Hello,

We run a group of technical training workshops and want a six-axis hydraulic robot arm to teach servo-hydraulics on. Between lessons it carries a video camera along taught paths for our filmed courses. We would take twelve a year.

The arm must carry 10 kg, centred 130 mm beyond its tool flange, and reach at least 1.6 m from its turning axis to that flange. The base has to turn through at least 200°. The wrist should tilt and pan 80° each way and roll through 200°. We need 60°/s at the base and elbow, 45°/s at the shoulder, 90°/s in tilt and pan and 120°/s in roll, all at once if a lesson asks for it. A replayed path must show no play in the picture.

Each workshop has a power pack giving 40 litres a minute at 14 MPa, with hoses for M18x1.5 ports, and a control cabinet with 24 V and ±10 V commands. The floor pads have four M20 anchors on a 540 mm circle, and apart from the hoses nothing at floor level may spread beyond 750 mm across. Tools fit an ISO 9409-1-80-6-M8 flange. The camera weighs 2.3 kg; please include its bracket.

Students stand nearby, so the arm must not fall when oil or electricity fails, and it must stop safely at the end of every movement. It stands indoors on a clean floor, where we don't want to find oil. Our hoists limit the complete arm to 400 kg. Our workshops have a lathe and a mill, and should be able to renew worn seals without waiting for special tooling.

We aim to pay about €90,000 an arm, without pack and cabinet.

Regards,
Head of workshops

## Design

**What the arm has to hold**

I start at the tool and work back. The payload's centre lies 130 mm past the flange. I put the flange 183 mm from the yaw axis and the yaw axis 200 mm from the pitch axis, so 10 kg asks 10 × 9.81 × 0.513 = 50 N·m of the pitch joint. With the wrist's own weight I estimate 83 N·m there, 42 at yaw, 365 at the elbow and 630 at the shoulder. These rest on estimated masses and must be tested.

The links are 670 mm from shoulder to elbow and 853 mm from elbow to pitch. The shoulder sits 185 mm ahead of the turning axis, which adds that much reach. At its forward limit the upper arm still stands 58° above level, so the greatest reach is 185 + 670 × cos 58° + 853 + 383 = 1,776 mm.

The pack gives 14 MPa. I count on 10 MPa across an actuator and leave the rest for valves and lines.

**Five vanes and one cylinder**

The base must turn more than 180°, so a plain cylinder on a crank would meet its dead centre. A rack on a 100 mm pinion needs π × 100 × 200/360 = 175 mm of travel. Its housing is then at least 350 mm long before pistons and caps, in a column 354 mm wide inside, and the teeth bring play. A single-vane actuator turns the joint directly. With a bore of 180, a hub of 80 and a width of 60 mm it gives 10 × 60 × (180² − 80²)/8000 = 1,950 N·m.

That is three times the shoulder's static load. The base carries no weight and could do with less, but I use the same unit there. Housing, end plates, vane and seals are then made twice per arm, which serves the price. A shoulder cylinder of equal torque, with a 50 mm bore, needs a 141 mm crank and about 200 mm of stroke. Between the shoulder axis and the top of the sweep unit I have only about 200 mm in all.

The elbow is different. A vane unit of half the width would still need two iron end plates of nearly 9 kg each, out at the end of the upper arm. A cylinder of 40 mm bore with a 28 mm rod lies along the arm instead. Its 120 mm crank gives an effective lever of 80 mm at one end of travel and 75 mm at the other. Pulling, it makes at least 6.4 kN × 0.075 m = 480 N·m, against the elbow's 365. Pushing, which carries the weight when the arm reaches out, it makes more.

For the wrist I consider drives at the rear of the forearm with shafts and bevel gears. They would balance the arm better, but each gear adds play at the camera. Three small vane units stay at the joints: 226 N·m for pitch, 125 for yaw and 68 for roll. Their stators, end plates and fork ears are 7075 aluminium, because every kilogram here loads all the joints behind it. Each stator is also a structural link and its own valve manifold.

**Keeping pressure in and oil off the floor**

In each vane unit a polyurethane frame runs all round the vane and another round the barrier. Ring seals in the end plates close the corners that the frames leave. Behind the pressure seals lies a leak groove drained to return, and then a second seal. At twelve arms a year I don't pay for moulds: frames are milled from sheet and rings turned from tube, which the workshops can repeat.

The large plates are held by eight M12 screws. Even if 16 MPa acted on the whole ring, each would carry 20,400 mm² × 16/8 = 41 kN, or 485 MPa on its 84 mm² thread. Class 12.9 has a proof stress of 970 MPa, so the screws take that as a static load. Preload, fatigue and the sweep's cushion pressure are still to be worked out.

**A base that turns without winding up its hoses**

The sweep rotor stands still and the housing turns with the column. Pressure and return rise through the rotor to a swivel block. Two cable trunks, 7.4 and 8.4 mm thick, pass through its 18 mm bore.

A four-point slewing ring guides the column. If the rotor were also held rigidly in the foot, the two sets of bearings would fight. The rotor's splined hub therefore floats on a torque arm, whose 20 × 12 mm strap is stiff along its length and gives sideways. At 160 mm from the axis it carries 3,120/0.16 = 19.5 kN at the 16 MPa relief setting, or 81 MPa. The peak in the sweep's cushion, given below, would make that 34 kN and 142 MPa.

Past the base, DN8 hoses serve the arm as far as the cylinder, and DN4 hoses go on through the forearm tube and loop round the pitch joint. Roll oil passes through the yaw rotor. Each sensor has its own screened cable. Resolvers sit directly on the axes. Those on the vane units read the rotors and would miss play in a spline, so shrink discs close the large splines and the wrist's are pressed.

**Structure for twelve a year**

Foot, column and upper arm are welded from plate, since castings would need patterns for very few pieces. Plates are laser or plasma cut and shells rolled; bearing seats are finished after welding. The shoulder bores in the two 24 mm cheeks are machined in line. The foot plate is a rounded square with a gusset at each corner and an anchor beside each gusset.

In the forearm, two aluminium elbow plates and a deck carry a steel tube, ground to 75.5 mm, with a 4.7 mm wall. At the clamp, 560 mm behind the pitch axis, 28 kg of wrist and payload plus the pitch moment make about 237 N·m. That gives 14 MPa and some 0.2 mm of sag.

Rotors and vanes are 42CrMo4, turned or milled; the splines are hobbed. Large housings and all barriers are ductile iron. The hood over the pitch valve is printed in nylon powder, as its rounded hollow shape carries no load. Valves, bearings, slewing ring, shrink discs, sensors and fittings are bought.

**Stopping and holding**

Lock valves on all six axes shut the oil in when supply pressure drops. When electricity fails, a spring opens the dump valve on the inlet block, which joins pressure to return. The lock valves' reliefs open at 16 MPa, so a moving arm is braked. The sweep runs into a hydraulic cushion and then steel stops, 8° past its range. The shoulder meets polyurethane buffers 2° past. At full supply, 2,730 N·m plus 630 from the weight, at 95 mm, puts 35 kN on 168 × 34 mm, about 6 MPa. Wrist vanes stop on their barriers, and the piston on cap or gland.

**Putting it together**

The vane units are built on the bench and kept shut by their own screws. Slewing ring and column go on the foot, and the sweep unit is lowered in. The upper arm, with forearm and cylinder on it, is lowered between the cheeks; the shaft slides through, then bearings and shoulder unit follow. The wrist is built outward from the tube. Hub and torque arm are reamed together and stay a marked pair, which makes a single spare awkward.

**Check against the request**

- Payload: the torques cover the estimated loads on every axis; to be tested.
- Reach: met, 1,776 mm against 1,600.
- Travel: met, with 240° at base and roll against 200°, and 90° each way in tilt and pan against 80°.
- Speeds: each axis alone is within the pack's flow. All six together take 12.3 + 9.2 + 9.5 + 2.1 + 1.2 + 0.8 = 35.1 L/min when the elbow extends at its longest lever. That leaves 4.9 of the pack's 40 for the valves' own leakage, to be compared with the valves' data. The whole 35.1 L/min passes a single 6 mm hole in the sweep rotor, at 21 m/s, so the pressure lost in the lines must be worked out too. With a 50 mm bore the elbow would take 14.8, and the sum of 40.4 would miss by 1% before any leakage.
- No visible play: no gears in any drive, but each vane's foot has 0.05 mm at either flank in its rotor. Whether the screws hold it still as the load reverses must be calculated; the whole is to be tested.
- Floor space and anchors: met, 677 mm over the plate's corners of the 750 allowed, 540 mm circle.
- Cabinet: met for 24 V and ±10 V, as two boards turn the commands into valve current. The cabinet must also excite and read the resolvers and feed the dump valve's 24 V coil, which is still to be agreed.
- Ports, flange and camera bracket: met, with M18x1.5 ports, six M8 threads on an 80 mm circle and a bracket that bolts to four of them. I expect only about 4 mm between the camera's knobs and the wrist manifold, to be checked on the first arm.
- Mass: estimated at 360 kg of the 400 allowed; to be weighed.
- Holding without power: provided on all six axes, to be tested. The lock valves react only to oil pressure and would stay open if electricity failed while the pack still pressed. The dump valve therefore opens by its spring when its current stops, and the cabinet must feed it through the stop circuit. What pressure it leaves at 40 L/min must lie below that at which the lock valves close. Roll has the same lock valve as pitch and yaw: the camera puts under 3 N·m on it, but an off-centre tool could swing without one. It lifts the servo valve by 10 mm. That leaves about 4 mm to the camera as it rolls past and 4.5 mm to the pitch cheek at full yaw, or 0.8 mm once the yaw vane is on its barrier, to be checked on the first arm.
- Safe stops: missed on the sweep for now, to be tested on the other axes. Elbow and wrist stop metal on metal without a cushion, so I must first calculate that blow. With the sweep valve stuck wide open I estimate 28 MPa in the cushion, well above the relief setting. With nothing pressing on the vane's other side that makes 5,460 N·m, while the shrink disc grips 4,600. The sweep unit, its hub and the torque arm must be worked out for that peak, and the unit pressure-tested with the vane held in its cushion. The shrink disc needs more grip or the cushion a lower peak; any other part that falls short must be strengthened.
- Clean floor: the vane units' leak oil is drained inside. The cylinder's rod has one seal and a wiper but no drain, and needs a second seal if it weeps; to be tested.
- Seals: met for the polyurethane frames and rings, which a lathe and a mill can cut from stock. For the bought rotary seals, their O-rings and the cylinder's seals, stock sizes are still to be confirmed.
- Price: not costed; that must be done against the €90,000 before release. The shared large unit, welded structure and unmoulded seals serve it.

Three purchases remain open. I know of no stock lock valve for the small wrist pads, so those would be built to order. The room for the tapered bearings' cages must be confirmed with the supplier. So must the steps of the dump valve's bore, before the inlet block is drilled.

The model below has no strengthening for the peak in the sweep's cushion. I won't release it until that is worked out and tested.

design.py (build123d, millimetres) builds the pieces and their assembly, and ends with product, the parts list, where each made piece names the folder of its shop programs. Its other words: bodies: what moves as one, the first standing still; joins: how the copies of a body hold; joints: a tree, each at 0 in the pose drawn; loops: pins that close a linkage; order: each copy with the way it comes from, and how far; show: about six seconds of the product at work; stands: false if it is held, hung or bolted down; mounted: what a wall, door or bench holds; yearly: how many are made in a year; spec: the ratings, loads, sizes and flows of such a product; drives: what moves each axis; tools: tool points with their payload; harnesses: wires and cables with their ends, holds and runs, cut to length; tolerances: datums, sizes and fits that matter, by piece. Part 1 of 6:

FILE: design.py
"""Six-axis servo-hydraulic jointed-arm robot carrying a camera: five vane actuators and one cylinder, all without gearing."""

import math
from collections import defaultdict
from functools import cache
from typing import NamedTuple

from build123d import *


# ---------------------------------------------------------------- axes and links
SHOULDER_AT = (185, 650)  # ahead of the sweep axis, above the floor
ARM_LEAN = 43  # the upper arm's beam leans back, this far above level
ELBOW_AT = (-664, -93)  # along and across that beam: 670 between the axes
FOREARM_RISE = 18
TUBE_HEIGHT = 170  # forearm tube above the elbow axis
PITCH_AT = (840, 150)  # along and across the forearm: 853 between the axes
WRIST_DROOP = 60  # wrist below the forearm's line
PITCH_TO_YAW = 200  # long enough for the fork to swing past the hood over the pitch valves
YAW_TO_ROLL = 102  # to the middle of the roll actuator
YAW_TO_FLANGE = 183
LEVER = 120  # elbow axis to the cylinder's upper pin
ANCHOR_AT = (-92, 80)  # the cylinder's lower pin on the upper arm
CYLINDER_Y = -114

SWEEP_RANGE, SHOULDER_RANGE, ELBOW_RANGE = (-120, 120), (-87, 3), (-10, 90)
PITCH_RANGE, YAW_RANGE, ROLL_RANGE = (WRIST_DROOP - 90, WRIST_DROOP + 90), (-90, 90), (-120, 120)
RATED_MPA, SUPPLY_MPA, RELIEF_MPA = 10, 14, 16  # across an actuator, at the inlet, and where a lock valve's port reliefs open

PX, NX, PY, NY, UP, DOWN = (1, 0, 0), (-1, 0, 0), (0, 1, 0), (0, -1, 0), (0, 0, 1), (0, 0, -1)
HERE, FLIP = Location(), Rot(180, 0, 0)
UPPER = Pos(SHOULDER_AT[0], 0, SHOULDER_AT[1]) * Rot(0, ARM_LEAN, 0)
FORE = UPPER * Pos(ELBOW_AT[0], 0, ELBOW_AT[1]) * Rot(0, -ARM_LEAN - FOREARM_RISE, 0)
TIP = FORE * Pos(PITCH_AT[0], 0, PITCH_AT[1])
WRIST = TIP * Rot(0, WRIST_DROOP, 0)
HAND = WRIST * Pos(PITCH_TO_YAW, 0, 0)

# ---------------------------------------------------------------- standards
COARSE = {3: 0.5, 4: 0.7, 5: 0.8, 6: 1, 8: 1.25, 10: 1.5, 12: 1.75}  # ISO 261
CLEARANCE = {3: 3.4, 4: 4.5, 5: 5.5, 6: 6.6, 8: 9, 10: 11, 12: 13.5}  # ISO 273, medium
COUNTERBORE = {3: 6, 4: 8, 5: 10, 6: 11, 8: 15, 10: 18, 12: 20}
CAP_HEAD = {3: (5.5, 2.5), 4: (7, 3), 5: (8.5, 4), 6: (10, 5), 8: (13, 6), 10: (16, 8), 12: (18, 10)}  # ISO 4762: head, key
BUTTON_HEAD = {4: (7.6, 2.5), 6: (10.5, 4), 8: (14, 5)}  # ISO 7380: head, key
GROOVE = {1.5: (2, 1.2), 2: (2.7, 1.6), 3: (3.7, 2.4)}  # static O-ring's cord: width and depth of its groove, 20% squeeze
EXPANDER, EXPANSION = {6: 6.5, 8: 8.5, 14: 15}, 0.08  # ball expander plugs, 350 bar: length for each diameter, and their bite once set
DRILL_POINT = 118


class Port(NamedTuple):
    """An ISO 9974 port with its ISO 8434-1 series L fittings (250 bar), tube and hose; the studs are drawn short and without their seals"""

    thread: float
    pitch: float
    stud: float
    hexagon: float
    tube: float
    hose: float
    bore: float


SMALL = Port(10, 1, 8, 14, 6, 8, 4)  # forearm and wrist
MAIN = Port(12, 1.5, 9, 17, 10, 13, 7)  # foot, column and upper arm
SUPPLY = Port(18, 1.5, 12, 24, 16, 20, 12)  # from the power pack


class TubeFitting(NamedTuple):
    """The tube's side of an ISO 8434-1 series L coupling or banjo."""

    thread: float
    nut: float  # across flats
    nut_length: float
    coupling: float  # from the port's face to the tube's end
    banjo: float  # from the banjo's middle to the tube's end
    level: float  # of a banjo's tube above the port's face


TUBE_FITTING = {SMALL: TubeFitting(12, 14, 14.5, 8.5, 12, 10.5), MAIN: TubeFitting(16, 19, 15.5, 11, 15.5, 16)}  # 6L and 10L
NUT_REACH = 15  # a tightened nut covers this much of its tube, which runs straight for twice that


class Pad(NamedTuple):
    """An ISO 10372 servo valve pad. A and B lie along its x; P lies on -y, beside the locating pin, and T on +y."""

    circle: float
    port: float
    bolts: tuple
    screw: int
    body: tuple
    foot: float
    pin: tuple  # x, y and diameter of its hole
    lock: float  # height of the lock valve that goes under the servo valve
    lead: int  # the side, along y, on which the coil's lead leaves


PAD_01 = Pad(12.2, 3.8, (23.8, 26.2), 4, (34, 36, 34), 8, (-7.1, -7.1, 2.5), 10, -1)  # wrist
PAD_02 = Pad(15.9, 5, (42.9, 34.1), 5, (54, 46, 44), 12, (-9.9, -12.7, 3.5), 20, 1)  # sweep, shoulder and elbow


class RotarySeal(NamedTuple):
    """A hard, low-friction cap that slides on the shaft, over an O-ring that stands still, in an ISO 7425-2 groove."""

    width: float
    depth: float
    cap: float
    cord: float


LIGHT_SEAL, HEAVY_SEAL = RotarySeal(2.2, 2.45, 1, 1.78), RotarySeal(3.2, 3.75, 1.6, 2.62)

PRESS_FIT = 0.02  # k5 on a journal, N7 in a seat
SHIM = 0.5  # DIN 988; the fitter chooses the thickness that sets each pair of bearings, and centres each vane between its plates
NILOS = 0.3  # sheet of the sealing rings that are clamped against the bearings' open sides


class Bearing(NamedTuple):
    name: str
    bore: float
    outside: float
    width: float
    grams: float
    cage: float = 0  # how far a tapered bearing's cage stands out past the back of its cup
    room: float = 1  # left free on that side

    journal = property(lambda b: b.bore + PRESS_FIT)
    seat = property(lambda b: b.outside - PRESS_FIT)


NCF2914 = Bearing("cylindrical roller bearing NCF 2914, 70 x 100 x 19", 70, 100, 19, 480)
T32014 = Bearing("tapered roller bearing 32014, 70 x 110 x 25", 70, 110, 25, 840, 2, 5)
T32908 = Bearing("tapered roller bearing 32908, 40 x 62 x 15", 40, 62, 15, 160, 1, 2)
T32006 = Bearing("tapered roller bearing 32006, 30 x 55 x 17", 30, 55, 17, 170, 1.5, 3)
NJ1005 = Bearing("cylindrical roller bearing NJ 1005, 25 x 47 x 12", 25, 47, 12, 90)
GE30 = Bearing("spherical plain bearing GE 30, 30 x 47 x 22", 30, 47, 22, 160)


class Sensor(NamedTuple):
    """A hollow-shaft position sensor with two lugs on its y axis."""

    bore: float
    sleeve: float
    outside: float
    height: float
    lugs: float

    journal = property(lambda s: s.bore - BOND_PLAY)


FEEDBACK = Sensor(22, 32, 72, 24, 44)  # resolver, tachometer and two cam limit switches
RESOLVER = Sensor(25, 34, 60, 16, 37.5)  # pancake resolver with tachometer
SENSOR_LUG, BOND_PLAY = 3, 0.02  # the rotors are bonded with retaining compound


class Splines(NamedTuple):
    """An involute spline."""

    module: float
    teeth: int
    tight: float  # interference on each flank

    def radius(self, addendum):
        return self.module * (self.teeth / 2 + addendum)

    tip = property(lambda s: s.radius(1))
    root = property(lambda s: s.radius(-1.25))
    neck = property(lambda s: s.root - 0.25)  # where the hob runs out
    bore = property(lambda s: s.radius(-0.75))  # of the hub before it is broached


SPLINE_ANGLE, TIP_PLAY = 25, 0.1  # the hobs have 25 degrees, not the 30 of ISO 4156
SWEEP_SPLINE, SHOULDER_SPLINE = Splines(2, 32, 0), Splines(1.25, 42, 0)  # H/h: they slide together, and a shrink disc closes the hub on the flanks
WRIST_SPLINE = Splines(1, 22, PRESS_FIT / 2)
SHRINK_BORE, SHRINK_OUTSIDE, SHRINK_WIDTH = 80, 145, 32  # shrink disc, 4600 N m
OVERRUN, CUSHION = 2, 8  # degrees from the end of the shoulder's range to its buffer, and from the end of the sweep's to its stop


# ---------------------------------------------------------------- places and sketches
def polar(radius, angle, *z):
    return (radius * math.cos(math.radians(angle)), radius * math.sin(math.radians(angle)), *z)


def circle_of(count, diameter, z, start=0):
    return [polar(diameter / 2, start + 360 * k / count, z) for k in range(count)]


def frame(origin, x, z):
    return Location(Plane(origin, x_dir=x, z_dir=z))


def upright(y):
    """Stands a plate up in the arm's plane at y; its thickness runs toward the near side."""
    return Pos(0, y, 0) * Rot(90, 0, 0)


def crosswise(x):
    """Stands a plate across a link at x; its thickness runs along the link."""
    return frame((x, 0, 0), PY, PX)


def point(place, *xyz):
    return tuple((place * Pos(*xyz)).position)


def way(place, *xyz):
    return tuple(((place * Pos(*xyz)).position - place.position).normalized())


def outline(corners):
    """A face through corners (x, y) or (x, y, size): a positive size rounds that corner, a negative one chamfers it."""
    runs = []
    for before, corner, after in zip(corners[-1:] + corners[:-1], corners, corners[1:] + corners[:1]):
        at, size = Vector(corner[:2]), corner[2] if len(corner) > 2 else 0
        back, on = (Vector(before[:2]) - at).normalized(), (Vector(after[:2]) - at).normalized()
        half = math.radians(back.get_angle(on)) / 2
        leg = size / math.tan(half) if size > 0 else -size
        crown = at + (back + on).normalized() * (size / math.sin(half) - size) if size > 0 else None
        runs.append((at + back * leg, crown, at + on * leg))
    with BuildSketch() as sketch:
        with BuildLine():
            for (start, crown, end), (following, _, _) in zip(runs, runs[1:] + runs[:1]):
                if crown is not None:
                    ThreePointArc(start, crown, end)
                elif (end - start).length > 1e-6:
                    Line(start, end)
                if (following - end).length > 1e-6:
                    Line(end, following)
        make_face()
    return sketch.sketch


def both_sides(corners):
    """Completes corners with their mirror image in the x axis."""
    return corners + [(c[0], -c[1], *c[2:]) for c in reversed(corners)]


def section(profile):
    """The half section (radius, z) of a turned piece."""
    return Plane.XZ * outline(profile)


def groove(radius, z, width, depth, rising=True):
    """The four corners of a groove in a profile; depth is negative on a shaft."""
    corners = [(radius, z - width / 2), (radius + depth, z - width / 2), (radius + depth, z + width / 2), (radius, z + width / 2)]
    return corners if rising else corners[::-1]


def ring_profile(bore, outside, length, edge=0.5):
    return [(bore / 2, 0, -edge), (outside / 2, 0, -edge), (outside / 2, length, -edge), (bore / 2, length, -edge)]


def octagon(across, corner):
    return outline([(*polar(across / 2 / math.cos(math.pi / 8), 22.5 + 45 * k), corner) for k in range(8)])


def spline_outline(spline, hub=False):
    """The section of a splined shaft, a tooth on +x, or of the hole in its hub."""
    pitch = spline.radius(0)
    base = pitch * math.cos(math.radians(SPLINE_ANGLE))
    low, high = (spline.bore, spline.tip + TIP_PLAY) if hub else (spline.root, spline.tip)

    def half_tooth(r):
        involute = [math.tan(a) - a for a in (math.radians(SPLINE_ANGLE), math.acos(base / max(r, base)))]
        return math.degrees(math.pi / 2 / spline.teeth + involute[0] - involute[1] - hub * spline.tight / base)

    radii, step = (low, (low + high) / 2, high), 360 / spline.teeth
    with BuildSketch() as sketch:
        with BuildLine():
            for k in range(spline.teeth):
                ThreePointArc(*[polar(r, k * step - half_tooth(r)) for r in radii])
                Line(polar(high, k * step - half_tooth(high)), polar(high, k * step + half_tooth(high)))
                ThreePointArc(*[polar(r, k * step + half_tooth(r)) for r in radii[::-1]])
                Line(polar(low, k * step + half_tooth(low)), polar(low, (k + 1) * step - half_tooth(low)))
        make_face()
    return sketch.sketch


class Strip(NamedTuple):
    """Sheet folded along parallel lines. path is one face, seen along the folds; the metal lies to its left."""

    path: list
    thickness: float
    radius: float
    width: float

    @property
    def headings(self):
        return [math.degrees(math.atan2(b[1] - a[1], b[0] - a[0])) for a, b in zip(self.path, self.path[1:])]

    @property
    def turns(self):
        return [(b - a + 180) % 360 - 180 for a, b in zip(self.headings, self.headings[1:])]

    def sketch(self):
        near, far = [], []
        for at, heading, turn in zip(self.path, self.headings[:1] + self.headings, [0, *self.turns, 0]):
            inner, outer = (self.radius, self.radius + self.thickness) if turn else (0, 0)
            across = polar(self.thickness / math.cos(math.radians(turn / 2)), heading + turn / 2 + 90)
            near.append((*at, outer if turn > 0 else inner))
            far.append((at[0] + across[0], at[1] + across[1], inner if turn > 0 else outer))
        return outline(near + far[::-1])


# ---------------------------------------------------------------- holes
class Drilling(NamedTuple):
    """A hole from `at` along `along`. depth is that of the full diameter; sink is a counterbore (diameter, depth)."""

    at: tuple
    along: tuple
    d: float
    depth: float
    through: bool = False
    thread: float = 0
    pitch: float = 0
    thread_depth: float = 0
    reamed: bool = False
    sink: tuple = (0, 0)

    def moved(self, place):
        return self._replace(at=point(place, *self.at), along=way(place, *self.along))


def tapped(at, along, size, depth, through=False, pitch=0):
    pitch = pitch or COARSE[size]
    return Drilling(at, along, round(size - pitch + 0.01, 1), depth if through else depth + 2 * pitch, through, size, pitch, depth)


def clear(at, along, size, depth, sunk=0):
    return Drilling(at, along, CLEARANCE[size], depth, True, sink=(COUNTERBORE[size] if sunk else 0, sunk))


def reamed(at, along, d, depth, through=False):
    return Drilling(at, along, d, depth, through, reamed=True)


def ring_recess(bore, cord):
    return (bore + 2 * cord, GROOVE[cord][1])


def oilway(start, end, d, through=False, ring=None):
    """An oil passage; ring (bore, cord) gives its mouth a recess for a face seal."""
    run = Vector(end) - Vector(start)
    return Drilling(start, tuple(run.normalized()), d, run.length, through, sink=ring_recess(*ring) if ring else (0, 0))


def port(at, along, size):
    return tapped(at, along, size.thread, size.stud + 2 * size.pitch, pitch=size.pitch)


def plug_seat(passage, size):
    """For an expander plug, which is set against the step down to the passage."""
    return passage._replace(d=size, depth=passage.sink[1] + EXPANDER[size])


def pad_bolts(pad):
    return [(x * pad.bolts[0] / 2, y * pad.bolts[1] / 2) for x in (-1, 1) for y in (-1, 1)]


def pin_hole(pad, z=0):
    return Drilling((*pad.pin[:2], z), DOWN, pad.pin[2], 2)


def pad_holes(pad, place):
    return [hole.moved(place) for hole in (pin_hole(pad), *[tapped((*at, 0), DOWN, pad.screw, 9.5) for at in pad_bolts(pad)])]


def sensor_threads(sensor, z, depth=9, through=False):
    return [tapped((0, y * sensor.lugs, z), DOWN, 4, depth, through) for y in (-1, 1)]


REAM_STOCK, REAM_RUN_ON, LEAD_IN = 0.1, 1, 0.4
EDGE_BREAK = 0.3  # on the cut edges of large plates that a hand meets


def hole_cutter(hole):
    """The room that a drilled, tapped, reamed or counterbored hole takes."""
    steps = [(d / 2, depth) for d, depth in (hole.sink, (hole.thread, hole.thread_depth), (hole.d, hole.depth)) if d]
    if hole.reamed and not hole.through:
        steps.append(((hole.d - REAM_STOCK) / 2, hole.depth + REAM_RUN_ON))
    corners, reached = [(0, 0)], 0
    for radius, depth in steps:
        if depth > reached:
            corners, reached = corners + [(radius, reached), (radius, depth)], depth
    if hole.reamed:
        corners[1:2] = [(hole.d / 2 + LEAD_IN, 0), (hole.d / 2, LEAD_IN)]
    corners.append((0, reached + (0 if hole.through else corners[-1][0] / math.tan(math.radians(DRILL_POINT / 2)))))
    half = Face(Wire.make_polygon([(r, 0, z) for r, z in corners]))
    return Plane(hole.at, z_dir=hole.along) * Solid.revolve(half, 360, Axis.Z)


def drill(holes):
    """Takes holes out of the part that is being built."""
    if holes:
        add([hole_cutter(hole) for hole in holes], mode=Mode.SUBTRACT)


def turned_piece(profile, holes=()):
    with BuildPart() as piece:
        revolve(section(profile), Axis.Z)
        drill(holes)
    return piece.part


def flat_piece(sketch, thickness, holes=(), edge=0):
    with BuildPart() as piece:
        extrude(sketch, thickness, dir=UP)
        if edge:
            faces = piece.faces().filter_by(Axis.Z)
            chamfer([e for face in faces for e in face.edges()], edge)
        drill(holes)
    return piece.part


def cut_plate(sketch, thickness, holes=(), underside=True):
    """The edges of its outline are broken on top and, if that lies open, on the underside."""
    with BuildPart() as plate:
        extrude(sketch, thickness, dir=UP)
        bottom, top = plate.faces().filter_by(Axis.Z).sort_by(Axis.Z)
        chamfer([e for face in ((bottom, top) if underside else (top,)) for e in face.outer_wire().edges()], EDGE_BREAK)
        drill(holes)
    return plate.part


def folded_piece(strip, holes=()):
    with BuildPart() as piece:
        extrude(strip.sketch(), strip.width / 2, both=True)
        drill(holes)
    return piece.part


class Ring(NamedTuple):
    """A rolled ring with its seam on +x. A window is (middle angle, half angle, bottom, top)."""

    outside: float
    wall: float
    height: float
    windows: list


def rolled_piece(shell):
    radius = shell.outside / 2
    with BuildPart() as piece:
        with BuildSketch():
            Circle(radius)
            Circle(radius - shell.wall, mode=Mode.SUBTRACT)
        extrude(amount=shell.height)
        for middle, half, bottom, top in shell.windows:
            cut = section([(radius - 2 * shell.wall, bottom), (radius + shell.wall, bottom), (radius + shell.wall, top), (radius - 2 * shell.wall, top)])
            revolve(Rot(0, 0, middle - half) * cut, Axis.Z, 2 * half, mode=Mode.SUBTRACT)
    return piece.part


class Pipe(NamedTuple):
    """A tube along x with one bend toward -z; first and last are its straights."""

    size: Port
    first: float
    radius: float
    angle: float
    last: float

    @property
    def end(self):
        """The far end, with z pointing out of the tube."""
        return Pos(self.first, 0, -self.radius) * Rot(0, self.angle, 0) * Pos(self.last, 0, self.radius) * Rot(0, 90, 0)


def bent_piece(pipe):
    with BuildPart() as piece:
        with BuildLine(Plane.XZ) as path:
            Line((0, 0), (pipe.first, 0))
            bend = JernArc((pipe.first, 0), (1, 0), pipe.radius, -pipe.angle)
            PolarLine(bend @ 1, pipe.last, -pipe.angle)
        with BuildSketch(Plane.YZ):
            Circle(pipe.size.tube / 2)
            Circle(pipe.size.bore / 2, mode=Mode.SUBTRACT)
        sweep(path=path.line)
    return piece.part


# ---------------------------------------------------------------- vane actuators
class Unit(NamedTuple):
    """A single-vane actuator about z, its middle at z = 0 and its barrier on +x."""

    bore: float
    hub: float
    width: float
    stator: float  # half the stator's length; the end plates' spigots fill it down to the width
    flange: float
    outside: float
    bolt_circle: float
    bearing: Bearing
    cord: float
    seal: float  # square section of the frames that seal vane and barrier
    vane: float  # its thickness
    floor: float  # of its pocket in the rotor, from the axis
    corner: float  # of that pocket
    vane_screw: tuple  # size, length, distance of the two rows from the seal, places along the axis
    barrier: float  # half its width
    dowel: tuple  # diameter, length, x, y
    travel: float  # each way, until the vane meets the barrier
    cover: tuple = ()  # a wrist unit's end plate: number of screws, angle of the first, their length, angle of the dowel
    boss: float = 0  # pilot on each end plate
    rotary: RotarySeal = LIGHT_SEAL

    face = property(lambda u: u.stator + u.flange)
    shoulder = property(lambda u: u.face + u.boss - u.bearing.width - (T32014.room if u.boss else 0))
    land = property(lambda u: u.shoulder - u.bearing.room)  # the plate is relieved under the bearing's inner ring and cage
    corner_floor = property(lambda u: u.width / 2 + CORNER_SEAL[1])
    running_width = property(lambda u: u.width - 2 * SIDE_PLAY)  # of vane and barrier
    groove_width = property(lambda u: 1.25 * u.seal)
    groove_depth = property(lambda u: (1 - SEAL_SQUEEZE) * u.seal)  # from the face that the seal presses on

    def torque(self, mpa):
        return round(mpa * self.width * (self.bore**2 - self.hub**2) / 8000)


LARGE = Unit(180, 80, 60, 40, 30, 230, 215, NCF2914, 3, 3, 54, 20, 5.5, (10, 60, 16.5, (-19, 0, 19)), 28, (12, 80, 66, 16), 130, boss=4, rotary=HEAVY_SEAL)
PITCH = Unit(80, 35, 35, 32.5, 19, 110, 95, T32006, 2, 2, 23, 8, 2.5, (4, 30, 6.5, (-11, 0, 11)), 19, (6, 45, 28, 8), 93, (10, 0, 25, 126))
YAW = Unit(70, 30, 25, 35, 12.5, 100, 85, NJ1005, 2, 2, 19, 7, 2.5, (3, 25, 5.5, (-8, 0, 8)), 17, (5, 35, 24, 7), 93, (8, 22.5, 20, 135))
ROLL = Unit(60, 30, 20, 24, 13, 90, 75, NJ1005, 2, 2, 19, 7, 2.5, (3, 20, 5.5, (-5, 5)), 13, (4, 28, 22, 6.5), 123, (5, 36, 20, 144))
LARGE_LIMITED = LARGE._replace(barrier=LARGE.bore, travel=55)
WING_RELIEF = 6  # the shoulder's barrier has wings that fill the unswept chamber; the oil passes over them

SIDE_PLAY, SEAT_PLAY, SEAL_SQUEEZE, VANE_EDGE = 0.1, 0.04, 0.1, 0.5
FLANK_PLAY, FLANK_BAND = 0.05, 0.02  # each side of a vane's foot in its pocket; the flanks carry the torque, so each is finished to this, plus or minus
# A hub seal and a rim seal lie in each end plate's face, where the frames of vane and barrier press on them, so no oil passes behind the frames.
# They are of hard, self-lubricating polyurethane, 58 Shore D. Each is squeezed at its foot, where it spreads into the undercut, and fills 84% of its recess.
CORNER_SEAL, CORNER_UNDERCUT = (2, 2.5), (1.6, 1.3)  # radial and axial sizes
CORNER_COLLAR, CORNER_SUNK, CORNER_SQUEEZE = 0.5, 0.05, (0.05, 0.3)  # the collar keeps the ring in; its face below the plate's; squeeze at face and foot
PILOT = T32014.outside  # the large plates' boss enters the same bore as the shoulder bearing
HOUSING_CORNER = 30
HOUSING_BLANK = 245
HOUSING_BOLTS = circle_of(8, LARGE.bolt_circle, LARGE.face, 22.5)
CAP_BOLTS = [polar(66, angle) for angle in (60, 120, 240, 300)]
SENSOR_CAP_CORNERS = [(x * 58, y * 58) for x in (-1, 1) for y in (-1, 1)]
KEEPER_SCREWS = [clear(at, DOWN, 6, LARGE.flange, sunk=14.5) for at in circle_of(4, 208, LARGE.face, 45)]  # they keep a large actuator shut off the robot
LARGE_PORTS, LARGE_PORT_RING = [(70, -35), (70, 35)], (12, 2)  # either side of the barrier
CABLE_WAY, CABLE_WAY_D = 102, 10  # through the shoulder housing
WRIST_GAP, EAR = RESOLVER.height, 12  # end plate to fork ear, and the ear's thickness
SMALL_PORT_RING = (5, 1.5)

# Behind every seal that holds pressure lies a leak groove, drained to the return line, and a second seal that keeps that oil from bearing and sensor.
SEAL_START, LEAK_SPREAD = {LIGHT_SEAL: 2.65, HEAVY_SEAL: 4}, {LIGHT_SEAL: 3.1, HEAVY_SEAL: 4.5}  # corner seal to first seal; leak groove to its two seals
FEED_SPREAD = 4  # two seals flank the oil groove that feeds the roll axis through the yaw rotor
OIL_GROOVE, LEAK_GROOVE = (3, 1.5), (1.3, 0.5)
LARGE_DRAIN = (66, 0)  # where the leak oil leaves a port plate

# The sweep's cushions: past each end of the range a sprung shoe in the vane slides over the outlet, and the oil must leave by a notch that runs out to nothing.
# Oil that comes in lifts the shoe, so the vane starts back at full flow.
SHOE_D, SHOE, SHOE_POCKET, SHOE_VENT, SHOES = 18, 3, 4, 8, [(52, -15), (52, 15)]
MOUTH_D, MOUTH_RADIUS, MOUTH_ANGLE = 7, math.hypot(*SHOES[0]), 35.5
NOTCH = (9, 2, 3)  # length, width and depth, from the middle of the mouth


def first_seal(unit):
    return unit.corner_floor + SEAL_START[unit.rotary]


YAW_FEED = first_seal(YAW) + FEED_SPREAD


def leak_level(unit):
    return (YAW_FEED + FEED_SPREAD if unit is YAW else first_seal(unit)) + LEAK_SPREAD[unit.rotary]


def shaft_seals(unit):
    return [first_seal(unit)] * (unit is YAW) + [leak_level(unit) + side * LEAK_SPREAD[unit.rotary] for side in (-1, 1)]


def body_seals(unit):
    """A wrist plate hands its leak oil to the stator between two O-rings."""
    return [(unit.corner_floor + unit.stator) / 2] if unit.boss else shaft_seals(unit)


def corner_recess(radius, z, inward, undercut=CORNER_UNDERCUT[0]):
    """The recess for a corner seal, from the chamber's face at z; inward is the way into the plate, along the radius."""
    wall, back = radius + inward * CORNER_SEAL[0], radius + inward * (CORNER_SEAL[0] + undercut)
    floor = z + CORNER_SEAL[1]
    return [(wall, z), (wall, floor - CORNER_UNDERCUT[1]), (back, floor - CORNER_UNDERCUT[1]), (back, floor), (radius, floor)]


def corner_seal_profile(radius, inward):
    (wall, _), *collar, _ = corner_recess(radius, 0, inward, CORNER_COLLAR)
    return [(radius - inward * CORNER_SQUEEZE[0], CORNER_SUNK), (wall, CORNER_SUNK), *collar, (radius - inward * CORNER_SQUEEZE[1], CORNER_SEAL[1])]


def hub_seal_profile(unit):
    return corner_seal_profile(unit.hub / 2, 1)


def rim_seal_profile(unit):
    return corner_seal_profile((unit.bore - SEAT_PLAY) / 2, -1)


def plate_profile(unit):
    """An end plate: spigot with its rim seal and O-ring, flange, bearing seat, and the land with the hub seal and the rotary seals."""
    spigot, shaft, seat = (unit.bore - SEAT_PLAY) / 2, unit.hub / 2, unit.bearing.seat / 2
    rim = (HOUSING_BLANK if unit.boss else unit.outside) / 2
    oil = [(leak_level(unit), *LEAK_GROOVE)] + [(YAW_FEED, *OIL_GROOVE)] * (unit is YAW)
    outer = sorted(([] if unit.boss else oil) + [(z, *GROOVE[unit.cord]) for z in body_seals(unit)])
    inner = sorted(oil + [(z, unit.rotary.width, unit.rotary.depth) for z in shaft_seals(unit)])
    profile = corner_recess(shaft, unit.width / 2, 1)[::-1] + corner_recess(spigot, unit.width / 2, -1)
    profile += [c for z, width, depth in outer for c in groove(spigot, z, width, -depth)]
    profile += [(spigot, unit.stator), (rim, unit.stator, -1), (rim, unit.face, -1)]
    if unit.boss:
        profile += [((PILOT - SEAT_PLAY) / 2, unit.face), ((PILOT - SEAT_PLAY) / 2, unit.face + unit.boss, -0.5)]
    profile += [(seat, unit.face + unit.boss, -0.5), (seat, unit.shoulder), (seat - 3, unit.shoulder), (seat - 3, unit.land), (shaft, unit.land, -0.5)]
    return profile + [c for z, width, depth in inner[::-1] for c in groove(shaft, z, width, depth, rising=False)]


def plate_bolts(unit):
    if unit.boss:
        return [clear(at, DOWN, 12, unit.flange, sunk=19) for at in HOUSING_BOLTS]
    return [clear(at, DOWN, 6, unit.flange, sunk=6.5) for at in circle_of(unit.cover[0], unit.bolt_circle, unit.face, unit.cover[1])]


def cover_dowel(unit):
    """It carries the barrier's reaction from a wrist plate into the stator."""
    return reamed(polar(unit.bolt_circle / 2, unit.cover[3], unit.face), DOWN, 6, unit.flange, True)


def plate_dowels(unit):
    d, length, x, y = unit.dowel
    return [reamed((x, side * y, unit.width / 2), UP, d, (length - unit.width) / 2 + 0.2) for side in (-1, 1)]


def wrist_plate_holes(unit):
    holes = [*plate_bolts(unit), cover_dowel(unit), *plate_dowels(unit), *sensor_threads(RESOLVER, unit.face, 6.5)]
    crossings = [(leak_level(unit), 2)] + [(YAW_FEED, 2.5)] * (unit is YAW)
    return holes + [oilway((unit.bore / 2, 0, z), (unit.hub / 2, 0, z), d, through=True) for z, d in crossings]


def large_plate_holes(threads, cable_way):
    holes = plate_bolts(LARGE) + KEEPER_SCREWS + plate_dowels(LARGE) + [tapped((*at, LARGE.face), DOWN, 8, 16) for at in threads]
    return holes + [Drilling((0, cable_way, LARGE.face), DOWN, CABLE_WAY_D, LARGE.flange, True)]


PLATE_GREASE = tapped((-LARGE.outside / 2, 0, LARGE.shoulder + 1), PX, 6, 7)._replace(depth=69)  # to the room behind the bearing
PLATE_PORTS = [oilway((*at, LARGE.face), (*at, LARGE.face - 2), 10, ring=LARGE_PORT_RING) for at in LARGE_PORTS]
MOUTHS = [Drilling(polar(MOUTH_RADIUS, side * MOUTH_ANGLE, LARGE.width / 2), UP, MOUTH_D, 12) for side in (-1, 1)]
NOTCHES = [frame(mouth.at, polar(1, side * (MOUTH_ANGLE - 90), 0), UP) for mouth, side in zip(MOUTHS, (-1, 1))]
PORT_LINKS = [oilway(outer.at, (*mouth.at[:2], LARGE.stator), 6) for outer, mouth in zip(PLATE_PORTS, MOUTHS)]
LEAK_WAY = oilway((LARGE.outside / 2 + 0.5, 0, LARGE.shoulder), (LARGE.hub / 2, 0, leak_level(LARGE)), 2.5, through=True)
LEAK_GALLERY, LEAK_PLUG = Drilling(*LEAK_WAY[:2], 5, 56), plug_seat(LEAK_WAY._replace(through=False, sink=(0, 1)), 6)
PLATE_DRAIN = oilway((*LARGE_DRAIN, LARGE.face), (*LARGE_DRAIN, leak_level(LARGE) + 3), 4, ring=SMALL_PORT_RING)
END_PLATE_HOLES = large_plate_holes(SENSOR_CAP_CORNERS, CABLE_WAY)
PORT_PLATE_HOLES = [*large_plate_holes(CAP_BOLTS, -CABLE_WAY), *PLATE_PORTS, *MOUTHS, *PORT_LINKS, LEAK_WAY, LEAK_GALLERY, LEAK_PLUG, PLATE_DRAIN, PLATE_GREASE]
HOUSING_PROFILE = [(r, z - LARGE.stator, edge) for r, z, edge in ring_profile(LARGE.bore, HOUSING_BLANK, 2 * LARGE.stator, 1)]
HOUSING_HOLES = [clear((x, y, LARGE.stator), DOWN, 12, 2 * LARGE.stator) for x, y, _ in HOUSING_BOLTS]
HOUSING_HOLES += [Drilling((0, -CABLE_WAY, LARGE.stator), DOWN, CABLE_WAY_D, 2 * LARGE.stator, True)]
HOUSING_THREADS = [tapped((*h.at[:2], LARGE.stator), DOWN, 6, 17).moved(end) for h in KEEPER_SCREWS for end in (HERE, FLIP)]
HOUSING_THREADS += [tapped((0, LARGE.outside / 2, 0), NY, 8, 13)]  # for a lifting eye


def eight_sided_piece(profile, holes):
    with BuildPart() as piece:
        revolve(section(profile), Axis.Z)
        extrude(octagon(LARGE.outside, HOUSING_CORNER), 2 * LARGE.face, both=True, mode=Mode.INTERSECT)
        drill(holes)
    return piece.part


def make_vane_housing():
    return eight_sided_piece(HOUSING_PROFILE, HOUSING_HOLES + HOUSING_THREADS)


def make_end_plate():
    return eight_sided_piece(plate_profile(LARGE), END_PLATE_HOLES)


def make_port_plate():
    length, width, depth = NOTCH
    with BuildPart() as plate:
        add(eight_sided_piece(plate_profile(LARGE), PORT_PLATE_HOLES))
        for notch in NOTCHES:
            extrude(notch * section([(0, 0), (length, 0), (0, depth)]), width / 2, both=True, mode=Mode.SUBTRACT)
    return plate.part


def make_pitch_end_plate():
    return turned_piece(plate_profile(PITCH), wrist_plate_holes(PITCH))


def make_yaw_end_plate():
    return turned_piece(plate_profile(YAW), wrist_plate_holes(YAW))


def make_roll_end_plate():
    return turned_piece(plate_profile(ROLL), wrist_plate_holes(ROLL))


def make_large_hub_seal():
    return turned_piece(hub_seal_profile(LARGE))


def make_pitch_hub_seal():
    return turned_piece(hub_seal_profile(PITCH))


def make_wrist_hub_seal():
    return turned_piece(hub_seal_profile(YAW))


def make_large_rim_seal():
    return turned_piece(rim_seal_profile(LARGE))


def make_pitch_rim_seal():
    return turned_piece(rim_seal_profile(PITCH))


def make_yaw_rim_seal():
    return turned_piece(rim_seal_profile(YAW))


def make_roll_rim_seal():
    return turned_piece(rim_seal_profile(ROLL))


def seal_outline(unit, foot):
    """A frame from x = foot to the bore and from plate to plate, larger all round by its squeeze."""
    window = (unit.bore / 2 - foot - 2 * unit.groove_depth, unit.width - 2 * unit.groove_depth)
    with BuildSketch() as side:
        with Locations(((unit.bore / 2 + foot) / 2, 0)):
            Rectangle(*[size + 2 * unit.seal for size in window])
            Rectangle(*window, mode=Mode.SUBTRACT)
    return side.sketch


def frame_outline(unit, foot):
    """The rounds in the window press the frame's sharp corners into the chamber's."""
    with BuildSketch() as side:
        add(seal_outline(unit, foot))
        fillet(side.face().inner_wires()[0].vertices(), 0.4 * unit.seal)
    return side.sketch


def frame_seal(unit, foot):
    return flat_piece(frame_outline(unit, foot), unit.seal)


def seal_groove(unit, foot):
    """Cuts the groove all round the vane or barrier that is being built."""
    extrude(Plane.XZ * seal_outline(unit, foot), unit.groove_width / 2, both=True, mode=Mode.SUBTRACT)


def vane_engagement(unit):
    return 1.5 * unit.vane_screw[0]


def vane_foot(unit, pocket=False):
    """The vane's foot, or its pocket in the rotor, as a face on the pocket's floor."""
    with BuildSketch(Plane.YZ.offset(unit.floor)) as sketch:
        RectangleRounded(*((unit.vane + 2 * FLANK_PLAY, unit.width) if pocket else (unit.vane, unit.running_width)), unit.corner)
    return sketch.sketch


def vane_outline(unit):
    with BuildSketch() as sketch:
        Circle(unit.bore / 2 - SIDE_PLAY)
        with Locations((unit.floor, 0)):
            Rectangle(unit.bore, unit.vane, align=(Align.MIN, Align.CENTER), mode=Mode.INTERSECT)
    return sketch.sketch


def vane_holes(unit):
    size, length, row, places = unit.vane_screw
    tall = unit.bore / 2 - unit.floor
    return [clear((unit.bore / 2, y, z), NX, size, tall, sunk=tall - length + vane_engagement(unit)) for y in (-row, row) for z in places]


def shoe_pocket(at):
    """It is open to the vane's flank, so the chamber's pressure holds the shoe down."""
    with BuildSketch(Plane.XY.offset(LARGE.running_width / 2)) as top:
        with Locations(at):
            Circle(SHOE_D / 2 + SIDE_PLAY)
        with Locations((at[0], math.copysign(LARGE.vane / 2, at[1]))):
            SlotOverall(3 * SHOE_VENT, SHOE_VENT, rotation=90)
    return top.sketch


def vane(unit):
    with BuildPart() as piece:
        extrude(vane_outline(unit), unit.running_width / 2, both=True)
        split(bisect_by=Plane.YZ.offset(unit.hub / 2), keep=Keep.TOP)
        chamfer(piece.edges().filter_by(Axis.X), VANE_EDGE)
        extrude(vane_foot(unit), unit.hub / 2 - unit.floor, dir=PX)
        seal_groove(unit, unit.floor)
        drill(vane_holes(unit))
        for at in SHOES if unit is LARGE else ():
            extrude(shoe_pocket(at), SHOE_POCKET, dir=DOWN, mode=Mode.SUBTRACT)
    return piece.part


def barrier_outline(unit):
    """What the vane's sweep leaves of the chamber's ring."""
    stop = 180 - unit.travel
    with BuildSketch() as sketch:
        Circle(unit.bore / 2 - SIDE_PLAY)
        Circle(unit.hub / 2 + SIDE_PLAY, mode=Mode.SUBTRACT)
        Rectangle(2 * unit.bore, 2 * unit.barrier, mode=Mode.INTERSECT)
        Polygon((0, 0), *[polar(unit.bore, stop + k * unit.travel / 2) for k in range(5)], align=None, mode=Mode.SUBTRACT)
        with Locations(Rot(0, 0, stop), Rot(0, 0, -stop)):
            Rectangle(unit.bore, unit.vane, align=(Align.MIN, Align.CENTER), mode=Mode.SUBTRACT)
    return sketch.sketch


def barrier_holes(unit):
    d, _, x, y = unit.dowel
    return [reamed((x, side * y, unit.running_width / 2), DOWN, d, unit.running_width, through=True) for side in (-1, 1)]


def wing_relief(side):
    with BuildSketch(Plane.XY.offset(LARGE.running_width / 2)) as top:
        with Locations((0, side * (LARGE.barrier + LARGE.hub / 2))):
            Rectangle(LARGE.outside, LARGE.hub)
    return top.sketch


def barrier(unit):
    with BuildPart() as piece:
        extrude(barrier_outline(unit), unit.running_width / 2, both=True)
        if unit is LARGE_LIMITED:
            for side in (-1, 1):
                extrude(wing_relief(side), WING_RELIEF, dir=DOWN, mode=Mode.SUBTRACT)
        seal_groove(unit, unit.hub / 2)
        drill(barrier_holes(unit))
    return piece.part


def make_large_vane():
    return vane(LARGE)


SHOE_PROFILE = [(0, 0), (SHOE_D / 2, 0), (SHOE_D / 2, SHOE, -0.2), (0, SHOE)]


def make_cushion_shoe():
    return turned_piece(SHOE_PROFILE)


def make_pitch_vane():
    return vane(PITCH)


def make_yaw_vane():
    return vane(YAW)


def make_roll_vane():
    return vane(ROLL)


def make_sweep_barrier():
    return barrier(LARGE)


def make_shoulder_barrier():
    return barrier(LARGE_LIMITED)


def make_pitch_barrier():
    return barrier(PITCH)


def make_yaw_barrier():
    return barrier(YAW)


def make_roll_barrier():
    return barrier(ROLL)


def make_large_vane_seal():
    return frame_seal(LARGE, LARGE.floor)


def make_large_barrier_seal():
    return frame_seal(LARGE, LARGE.hub / 2)


def make_pitch_vane_seal():
    return frame_seal(PITCH, PITCH.floor)


def make_pitch_barrier_seal():
    return frame_seal(PITCH, PITCH.hub / 2)


def make_yaw_vane_seal():
    return frame_seal(YAW, YAW.floor)


def make_yaw_barrier_seal():
    return frame_seal(YAW, YAW.hub / 2)


def make_roll_vane_seal():
    return frame_seal(ROLL, ROLL.floor)


def make_roll_barrier_seal():
    return frame_seal(ROLL, ROLL.hub / 2)


class Rotor(NamedTuple):
    """A rotor shaft, its vane on +x. teeth: from and to of each splined length."""

    unit: Unit
    profile: list
    spline: Splines
    teeth: list
    holes: list


def vane_threads(unit):
    size = unit.vane_screw[0]
    return [tapped((unit.floor, *hole.at[1:]), NX, size, vane_engagement(unit) + 2 * COARSE[size]) for hole in vane_holes(unit)]


def hub_end(unit):
    return [((unit.hub - SIDE_PLAY) / 2, unit.shoulder - SHIM, -0.8), (unit.bearing.journal / 2, unit.shoulder - SHIM)]


def splined_end(spline, neck, start, end):
    return [(spline.neck, neck), (spline.neck, start), (spline.tip, start), (spline.tip, end, -spline.module)]


def lower(corners):
    return [(c[0], -c[1], *c[2:]) for c in reversed(corners)]


END_GAP, SENSOR_SEAT = 0.5, 6  # a shaft ends short of its hub, so that the washer clamps; length of the resolver's seat
YAW_PROUD = 1  # the yaw rotor stands out of its ears, and its banjos seal on its own ends


def wrist_teeth(unit):
    return (unit.face + WRIST_GAP, unit.face + WRIST_GAP + EAR + (YAW_PROUD if unit is YAW else -END_GAP))


def wrist_rotor_end(unit):
    start, end = wrist_teeth(unit)
    if unit.bearing.bore > RESOLVER.bore:
        step = [(unit.bearing.journal / 2, unit.face - END_GAP, -0.5), (RESOLVER.journal / 2, unit.face - END_GAP)]
    else:
        step = [(unit.bearing.journal / 2, unit.face - 1), (RESOLVER.journal / 2, unit.face)]
    seat = unit.face + SENSOR_SEAT
    return [*hub_end(unit), *step, (RESOLVER.journal / 2, seat, -1), *splined_end(WRIST_SPLINE, seat, start, end), (0, end)]


def forked_rotor(unit, holes):
    start, end = wrist_teeth(unit)
    return Rotor(unit, lower(wrist_rotor_end(unit)) + wrist_rotor_end(unit), WRIST_SPLINE, [(start, end), (-end, -start)], holes + [h.moved(FLIP) for h in holes])


PITCH_ROTOR = forked_rotor(PITCH, [tapped((0, 0, wrist_teeth(PITCH)[1]), DOWN, 8, 14)])
YAW_END = (0, 0, wrist_teeth(YAW)[1])
YAW_ROTOR = forked_rotor(YAW, [
    port(YAW_END, DOWN, SMALL),
    oilway(YAW_END, (0, 0, YAW_FEED - 2), 5),
    oilway((-YAW.hub / 2, 0, YAW_FEED), (0, 0, YAW_FEED), 2.5),
])
ROLL_TAIL = ROLL.face - END_GAP
ROLL_ROTOR = Rotor(
    ROLL,
    lower([*hub_end(ROLL), (ROLL.bearing.journal / 2, ROLL_TAIL, -0.5), (0, ROLL_TAIL)]) + wrist_rotor_end(ROLL),
    WRIST_SPLINE,
    [wrist_teeth(ROLL)],
    [tapped((0, 0, wrist_teeth(ROLL)[1]), DOWN, 8, 14), tapped((0, 0, -ROLL_TAIL), UP, 8, 14)],
)


JOURNAL, JOURNAL_END, SWIVEL_BORE = LARGE.bearing.journal / 2, LARGE.shoulder + LARGE.bearing.width, LARGE.bearing.bore - 2
NECK_BLEND, NECK_RAMP = 8, 8  # a large rotor has no sharp corner between its vane and its spline


def driving_end(spline, shank, teeth):
    """Of a large rotor: journal, shank, and a neck that rises into the spline."""
    ramp = [(spline.neck, teeth[0], NECK_BLEND), (spline.tip, teeth[0] + NECK_RAMP)]
    return [*hub_end(LARGE), *shank, *ramp, (spline.tip, teeth[1], -spline.module)]


def leak_hole(radius, to, z):
    """Across a large rotor, from a leak groove to the passage at `to`."""
    return oilway((*[radius * v / math.hypot(*to) for v in to], z), (*to, z), 2.5)


# The sweep rotor stands still. Pressure and return rise through it to the swivel block, and the cables through its bore. The return riser takes the leak oil.
SWIVEL_HEIGHT, SWIVEL_MIDDLE = 62, 33
SWIVEL_LEAK = SWIVEL_MIDDLE - PAD_02.circle - LEAK_SPREAD[HEAVY_SEAL]
SWEEP_TOP, SWEEP_NECK, SWEEP_TEETH, CABLE_BORE = LARGE.face + SWIVEL_HEIGHT - 1, 129, (149, 200), 18
SWEEP_SHANK = [(JOURNAL, JOURNAL_END), (SWEEP_SPLINE.tip, JOURNAL_END + 4), (SWEEP_SPLINE.tip, SWEEP_NECK - NECK_RAMP), (SWEEP_SPLINE.neck, SWEEP_NECK, NECK_BLEND)]
RISERS = [polar(20, 225), polar(20, 135)]  # pressure, return
RISER_LEVELS = [SWIVEL_MIDDLE - PAD_02.circle / 2, SWIVEL_MIDDLE + PAD_02.circle / 2]
RISER_PORTS = [port((*at, -SWEEP_TEETH[1]), UP, MAIN) for at in RISERS]
RISER_TOPS = [Drilling((*at, SWEEP_TOP), DOWN, 13, 190) for at in RISERS]  # the risers are drilled from both ends
RISER_PLUGS = [plug_seat(riser, 14) for riser in RISER_TOPS]
SWEEP_STUB = SWEEP_TOP + FEEDBACK.height + 3
SWEEP_ROTOR = Rotor(
    LARGE,
    lower([*driving_end(SWEEP_SPLINE, SWEEP_SHANK, SWEEP_TEETH), (CABLE_BORE / 2, SWEEP_TEETH[1], -1)])
    + [*hub_end(LARGE), (JOURNAL, JOURNAL_END), ((SWIVEL_BORE - SIDE_PLAY) / 2, JOURNAL_END + 2), ((SWIVEL_BORE - SIDE_PLAY) / 2, SWEEP_TOP, -1.5)]
    + [(FEEDBACK.journal / 2, SWEEP_TOP), (FEEDBACK.journal / 2, SWEEP_STUB, -0.5), (CABLE_BORE / 2, SWEEP_STUB, -0.5)],
    SWEEP_SPLINE,
    [(-SWEEP_TEETH[1], -SWEEP_TEETH[0])],
    RISER_TOPS + RISER_PLUGS
    + [h._replace(depth=SWEEP_TEETH[1] + SWEEP_TOP + 2 - top.depth) for h, top in zip(RISER_PORTS, RISER_TOPS)]
    + [oilway((1.7 * x, 1.7 * y, LARGE.face + level), (x, y, LARGE.face + level), 6) for (x, y), level in zip(RISERS, RISER_LEVELS)]
    + [leak_hole(LARGE.hub / 2, RISERS[1], end * leak_level(LARGE)) for end in (-1, 1)] + [leak_hole(SWIVEL_BORE / 2, RISERS[1], LARGE.face + SWIVEL_LEAK)],
)
SENSOR_CAP_THICKNESS = 10
SHOULDER_TEETH, SHOULDER_SHANK = (140, 188), [(JOURNAL, JOURNAL_END, -1), (SHOULDER_SPLINE.neck, JOURNAL_END, NECK_BLEND)]
SHOULDER_STUB = LARGE.face + SENSOR_CAP_THICKNESS + FEEDBACK.height
ROTOR_GALLERY = Drilling((-22, 0, -JOURNAL_END), UP, 11.5, JOURNAL_END + leak_level(LARGE) + 2)  # it brings the end plate's leak oil to the port plate
ROTOR_PLUG = plug_seat(ROTOR_GALLERY, 14)
SHOULDER_ROTOR = Rotor(
    LARGE,
    lower([*hub_end(LARGE), (JOURNAL, JOURNAL_END, -1), (FEEDBACK.journal / 2, JOURNAL_END), (FEEDBACK.journal / 2, SHOULDER_STUB, -1), (0, SHOULDER_STUB)])
    + [*driving_end(SHOULDER_SPLINE, SHOULDER_SHANK, SHOULDER_TEETH), (0, SHOULDER_TEETH[1])],
    SHOULDER_SPLINE,
    [SHOULDER_TEETH],
    [ROTOR_GALLERY, ROTOR_PLUG, *[leak_hole(LARGE.hub / 2, ROTOR_GALLERY.at[:2], end * leak_level(LARGE)) for end in (-1, 1)]],
)


def rotor_shaft(rotor):
    with BuildPart() as shaft:
        revolve(section(rotor.profile), Axis.Z)
        for start, end in rotor.teeth:
            with BuildSketch(Plane.XY.offset(start)):
                Circle(rotor.spline.tip + 1)
                add(spline_outline(rotor.spline), mode=Mode.SUBTRACT)
            extrude(amount=end - start, mode=Mode.SUBTRACT)
        extrude(vane_foot(rotor.unit, pocket=True), rotor.unit.hub, dir=PX, mode=Mode.SUBTRACT)
        drill(vane_threads(rotor.unit) + rotor.holes)
    return shaft.part


def make_sweep_rotor():
    return rotor_shaft(SWEEP_ROTOR)


def make_shoulder_rotor():
    return rotor_shaft(SHOULDER_ROTOR)


def make_pitch_rotor():
    return rotor_shaft(PITCH_ROTOR)


def make_yaw_rotor():
    return rotor_shaft(YAW_ROTOR)


def make_roll_rotor():
    return rotor_shaft(ROLL_ROTOR)


# ---------------------------------------------------------------- foot
FOOT_SQUARE, FOOT_CORNER, FOOT_PLATE, FOOT_OPENING = 520, 70, 15, 430
ANCHOR_CIRCLE, ANCHOR_HOLE, ANCHOR_OFFSET = 540, 22, -12  # for M20 floor anchors, each beside a gusset
DRUM_D, DRUM_WALL, DECK, DECK_TOP, RING_RECESS = 470, 10, 25, 165, 7
GUSSET = 12
GUSSET_OUTLINE = [(DRUM_D / 2, FOOT_PLATE, -8), (335, FOOT_PLATE), (335, 30), (247, DECK_TOP - 10), (DRUM_D / 2, DECK_TOP - 10)]
INLET_ANGLE, SOCKET_ANGLE, DRUM_SEAM = 225, 45, 100
WINDOW_WIDTH, WINDOW_HEIGHT, WINDOW_BOTTOM, WINDOW_PLAY = 90, 70, 28, 0.2
HATCH, HATCH_RIM, HATCH_AT = (170, 100, 20), 18, 208  # a hand hole to the hoses and cables in the foot
RING_OUTSIDE, RING_BALLS, RING_BORE, RING_HEIGHT, RING_STEP = 390, 320, 250, 36, 6  # four-point slewing ring
RING_OUTER_BOLTS, RING_INNER_BOLTS, RING_BOLTS = 360, 280, 16
RING_SEAT, RING_PILOT = DECK_TOP - RING_RECESS, RING_OUTSIDE + 2 * SIDE_PLAY
FLOOR_AT, FLOOR, FLOOR_SPIGOT = RING_SEAT + RING_STEP + RING_HEIGHT, 19, 5  # the spigot centres the column in the slewing ring
SWEEP_UNIT = Pos(0, 0, FLOOR_AT + FLOOR + LARGE.face) * Rot(0, 0, 180)

# The slewing ring alone guides the column. The reaction hub floats with the sweep rotor, clear of the deck, on a torque arm
# whose strap is stiff along its length and gives sideways
HUB_PILOT, HUB_FLANGE, HUB_BOLT_CIRCLE, HUB_BELOW, HUB_ABOVE, DECK_OPENING = 100, 170, 138, 13, 19, 176
HUB_TEETH, HUB_RELIEF = (-HUB_BELOW - SHRINK_WIDTH - 1, -7), SWEEP_SPLINE.tip + 1  # its splined neck lies under the torque arm, in the shrink disc
TORQUE_ARM, TORQUE_LEVER, TORQUE_ANGLE, STRAP, PACKER = 12, 160, 11 * 360 / SWEEP_SPLINE.teeth, 20, (34, 72, 2)
STRAP_BOLTS, STRAP_DOWEL = (67, 89), 45  # along the strap
STRAP_FOOT = [(STRAP / 2, 20, 20), (PACKER[0] / 2, 32, 10), (PACKER[0] / 2, STRAP_BOLTS[0] + PACKER[1] / 2, 10)]
TORQUE_ARM_OUTLINE = [
    (-55, -64), (80, -170, 60), (TORQUE_LEVER + STRAP / 2, -130, 30), *[(TORQUE_LEVER + side * x, y, r) for side in (1, -1) for x, y, r in STRAP_FOOT[::side]],
    (TORQUE_LEVER - STRAP / 2, -75, 16), (118, -75, 16), (102, 0, 100), (70, 47),
]
HUB = Pos(0, 0, DECK_TOP - DECK - PACKER[2]) * Rot(0, 0, TORQUE_ANGLE)


def window(angle, radius, width, bottom, height):
    return (angle, math.degrees(math.asin((width / 2 + WINDOW_PLAY) / radius)), bottom - WINDOW_PLAY, bottom + height + WINDOW_PLAY)


DRUM = Ring(DRUM_D, DRUM_WALL, DECK_TOP - DECK - FOOT_PLATE, [
    window((angle - DRUM_SEAM) % 360, DRUM_D / 2 - DRUM_WALL, width, WINDOW_BOTTOM - FOOT_PLATE, height)
    for angle, width, height in ((INLET_ANGLE, WINDOW_WIDTH, WINDOW_HEIGHT), (SOCKET_ANGLE, *HATCH[:2]))
])
FOOT_PLATE_HOLES = [Drilling(at, DOWN, ANCHOR_HOLE, FOOT_PLATE, True) for at in circle_of(4, ANCHOR_CIRCLE, FOOT_PLATE, ANCHOR_OFFSET)]

DECK_HOLES = [tapped(at, DOWN, 12, DECK - RING_RECESS, True) for at in circle_of(RING_BOLTS, RING_OUTER_BOLTS, DECK - RING_RECESS)]
DECK_HOLES += [tapped((TORQUE_LEVER, y, DECK - RING_RECESS), DOWN, 12, DECK - RING_RECESS, True).moved(Rot(0, 0, TORQUE_ANGLE)) for y in STRAP_BOLTS]
DECK_DOWELS = [reamed((TORQUE_LEVER, STRAP_DOWEL, DECK - RING_RECESS), DOWN, 12, DECK - RING_RECESS, True).moved(Rot(0, 0, TORQUE_ANGLE))]
DECK_HOLDS = [tapped(at, DOWN, 8, DECK, True) for at in circle_of(4, 425, DECK, 45)]  # for lifting eyes
HUB_PROFILE = [
    (SWEEP_SPLINE.bore, HUB_TEETH[0], -1), (SHRINK_BORE / 2, HUB_TEETH[0], -1), (SHRINK_BORE / 2, -HUB_BELOW),
    (HUB_PILOT / 2, -HUB_BELOW, -1), (HUB_PILOT / 2, 0), (HUB_FLANGE / 2, 0, -1), (HUB_FLANGE / 2, HUB_ABOVE, -1),
    (HUB_RELIEF, HUB_ABOVE, -1), (HUB_RELIEF, HUB_TEETH[1]), (SWEEP_SPLINE.bore, HUB_TEETH[1], -1),
]
HUB_BOLTS = [clear(at, DOWN, 12, HUB_ABOVE) for at in circle_of(8, HUB_BOLT_CIRCLE, HUB_ABOVE)]
HUB_DOWELS = [reamed(at, DOWN, 12, HUB_ABOVE, True) for at in circle_of(2, HUB_BOLT_CIRCLE, HUB_ABOVE, 22.5)]  # drilled and reamed through hub and torque arm, bolted together
TORQUE_ARM_DOWELS = [reamed((*h.at[:2], TORQUE_ARM), DOWN, h.d, TORQUE_ARM, True) for h in HUB_DOWELS]
STRAP_SCREWS = [clear((TORQUE_LEVER, y, 0), UP, 12, TORQUE_ARM) for y in STRAP_BOLTS]
STRAP_PIN = reamed((TORQUE_LEVER, STRAP_DOWEL, 0), UP, 12, TORQUE_ARM, True)
TORQUE_ARM_HOLES = [*STRAP_SCREWS, STRAP_PIN, *[tapped((*h.at[:2], 0), UP, 12, TORQUE_ARM, True) for h in HUB_BOLTS]]
PACKER_HOLES = [clear((0, y - STRAP_BOLTS[0], 0), UP, 12, PACKER[2]) for y in (STRAP_DOWEL, *STRAP_BOLTS)]

# The sweep's stop, inside the slewing ring: once a cushion has braked the column, a block under it comes to rest on a like block on the deck
STOP_RADIUS, STOP_WIDTH, STOP_HEIGHT, STOP_HALF_ANGLE = 105, 34, 35, (180 - SWEEP_RANGE[1] - CUSHION) / 2
STOP_BOLTS = [clear(polar(STOP_RADIUS, angle, STOP_HEIGHT), DOWN, 12, STOP_HEIGHT, sunk=12.5) for angle in (-11, 11)]
STOP_DOWEL = reamed((STOP_RADIUS, 0, STOP_HEIGHT), DOWN, 12, STOP_HEIGHT, True)


def stop_fixings(top, thickness):
    return [*[tapped((*h.at[:2], top), DOWN, 12, thickness, True) for h in STOP_BOLTS], reamed((STOP_RADIUS, 0, top), DOWN, STOP_DOWEL.d, thickness, True)]


DECK_STOP = [hole.moved(Rot(0, 0, 180)) for hole in stop_fixings(DECK - RING_RECESS, DECK - RING_RECESS)]

# Inlet block and hatch frame are welded into the drum's windows; the block's x and the frame's z point outward.
INLET = Rot(0, 0, INLET_ANGLE) * Pos(0, 0, WINDOW_BOTTOM)
INLET_INSIDE, INLET_OUTSIDE = 205, 285
INLET_OUTLINE = [(INLET_INSIDE, -WINDOW_WIDTH / 2, -2), (INLET_OUTSIDE, -WINDOW_WIDTH / 2, -2), (INLET_OUTSIDE, 35), (250, 70), (245, 70), (245, WINDOW_WIDTH / 2, 10), (INLET_INSIDE, WINDOW_WIDTH / 2, -2)]
INLET_LINES = [(12, 48), (-20, 20)]  # pressure, return
SUPPLY_PORTS = [port((INLET_OUTSIDE, *at), NX, SUPPLY) for at in INLET_LINES]
INLET_PORTS = [port((INLET_INSIDE, *at), PX, MAIN) for at in INLET_LINES]
GAUGE_PORT = port((267.5, 52.5, 32), polar(1, 225, 0), MAIN)
INLET_HOLES = [*SUPPLY_PORTS, *INLET_PORTS, GAUGE_PORT, oilway(GAUGE_PORT.at, (227, *INLET_LINES[0]), 5)]
INLET_HOLES += [oilway((INLET_OUTSIDE, *at), (INLET_INSIDE, *at), 10, through=True) for at in INLET_LINES]
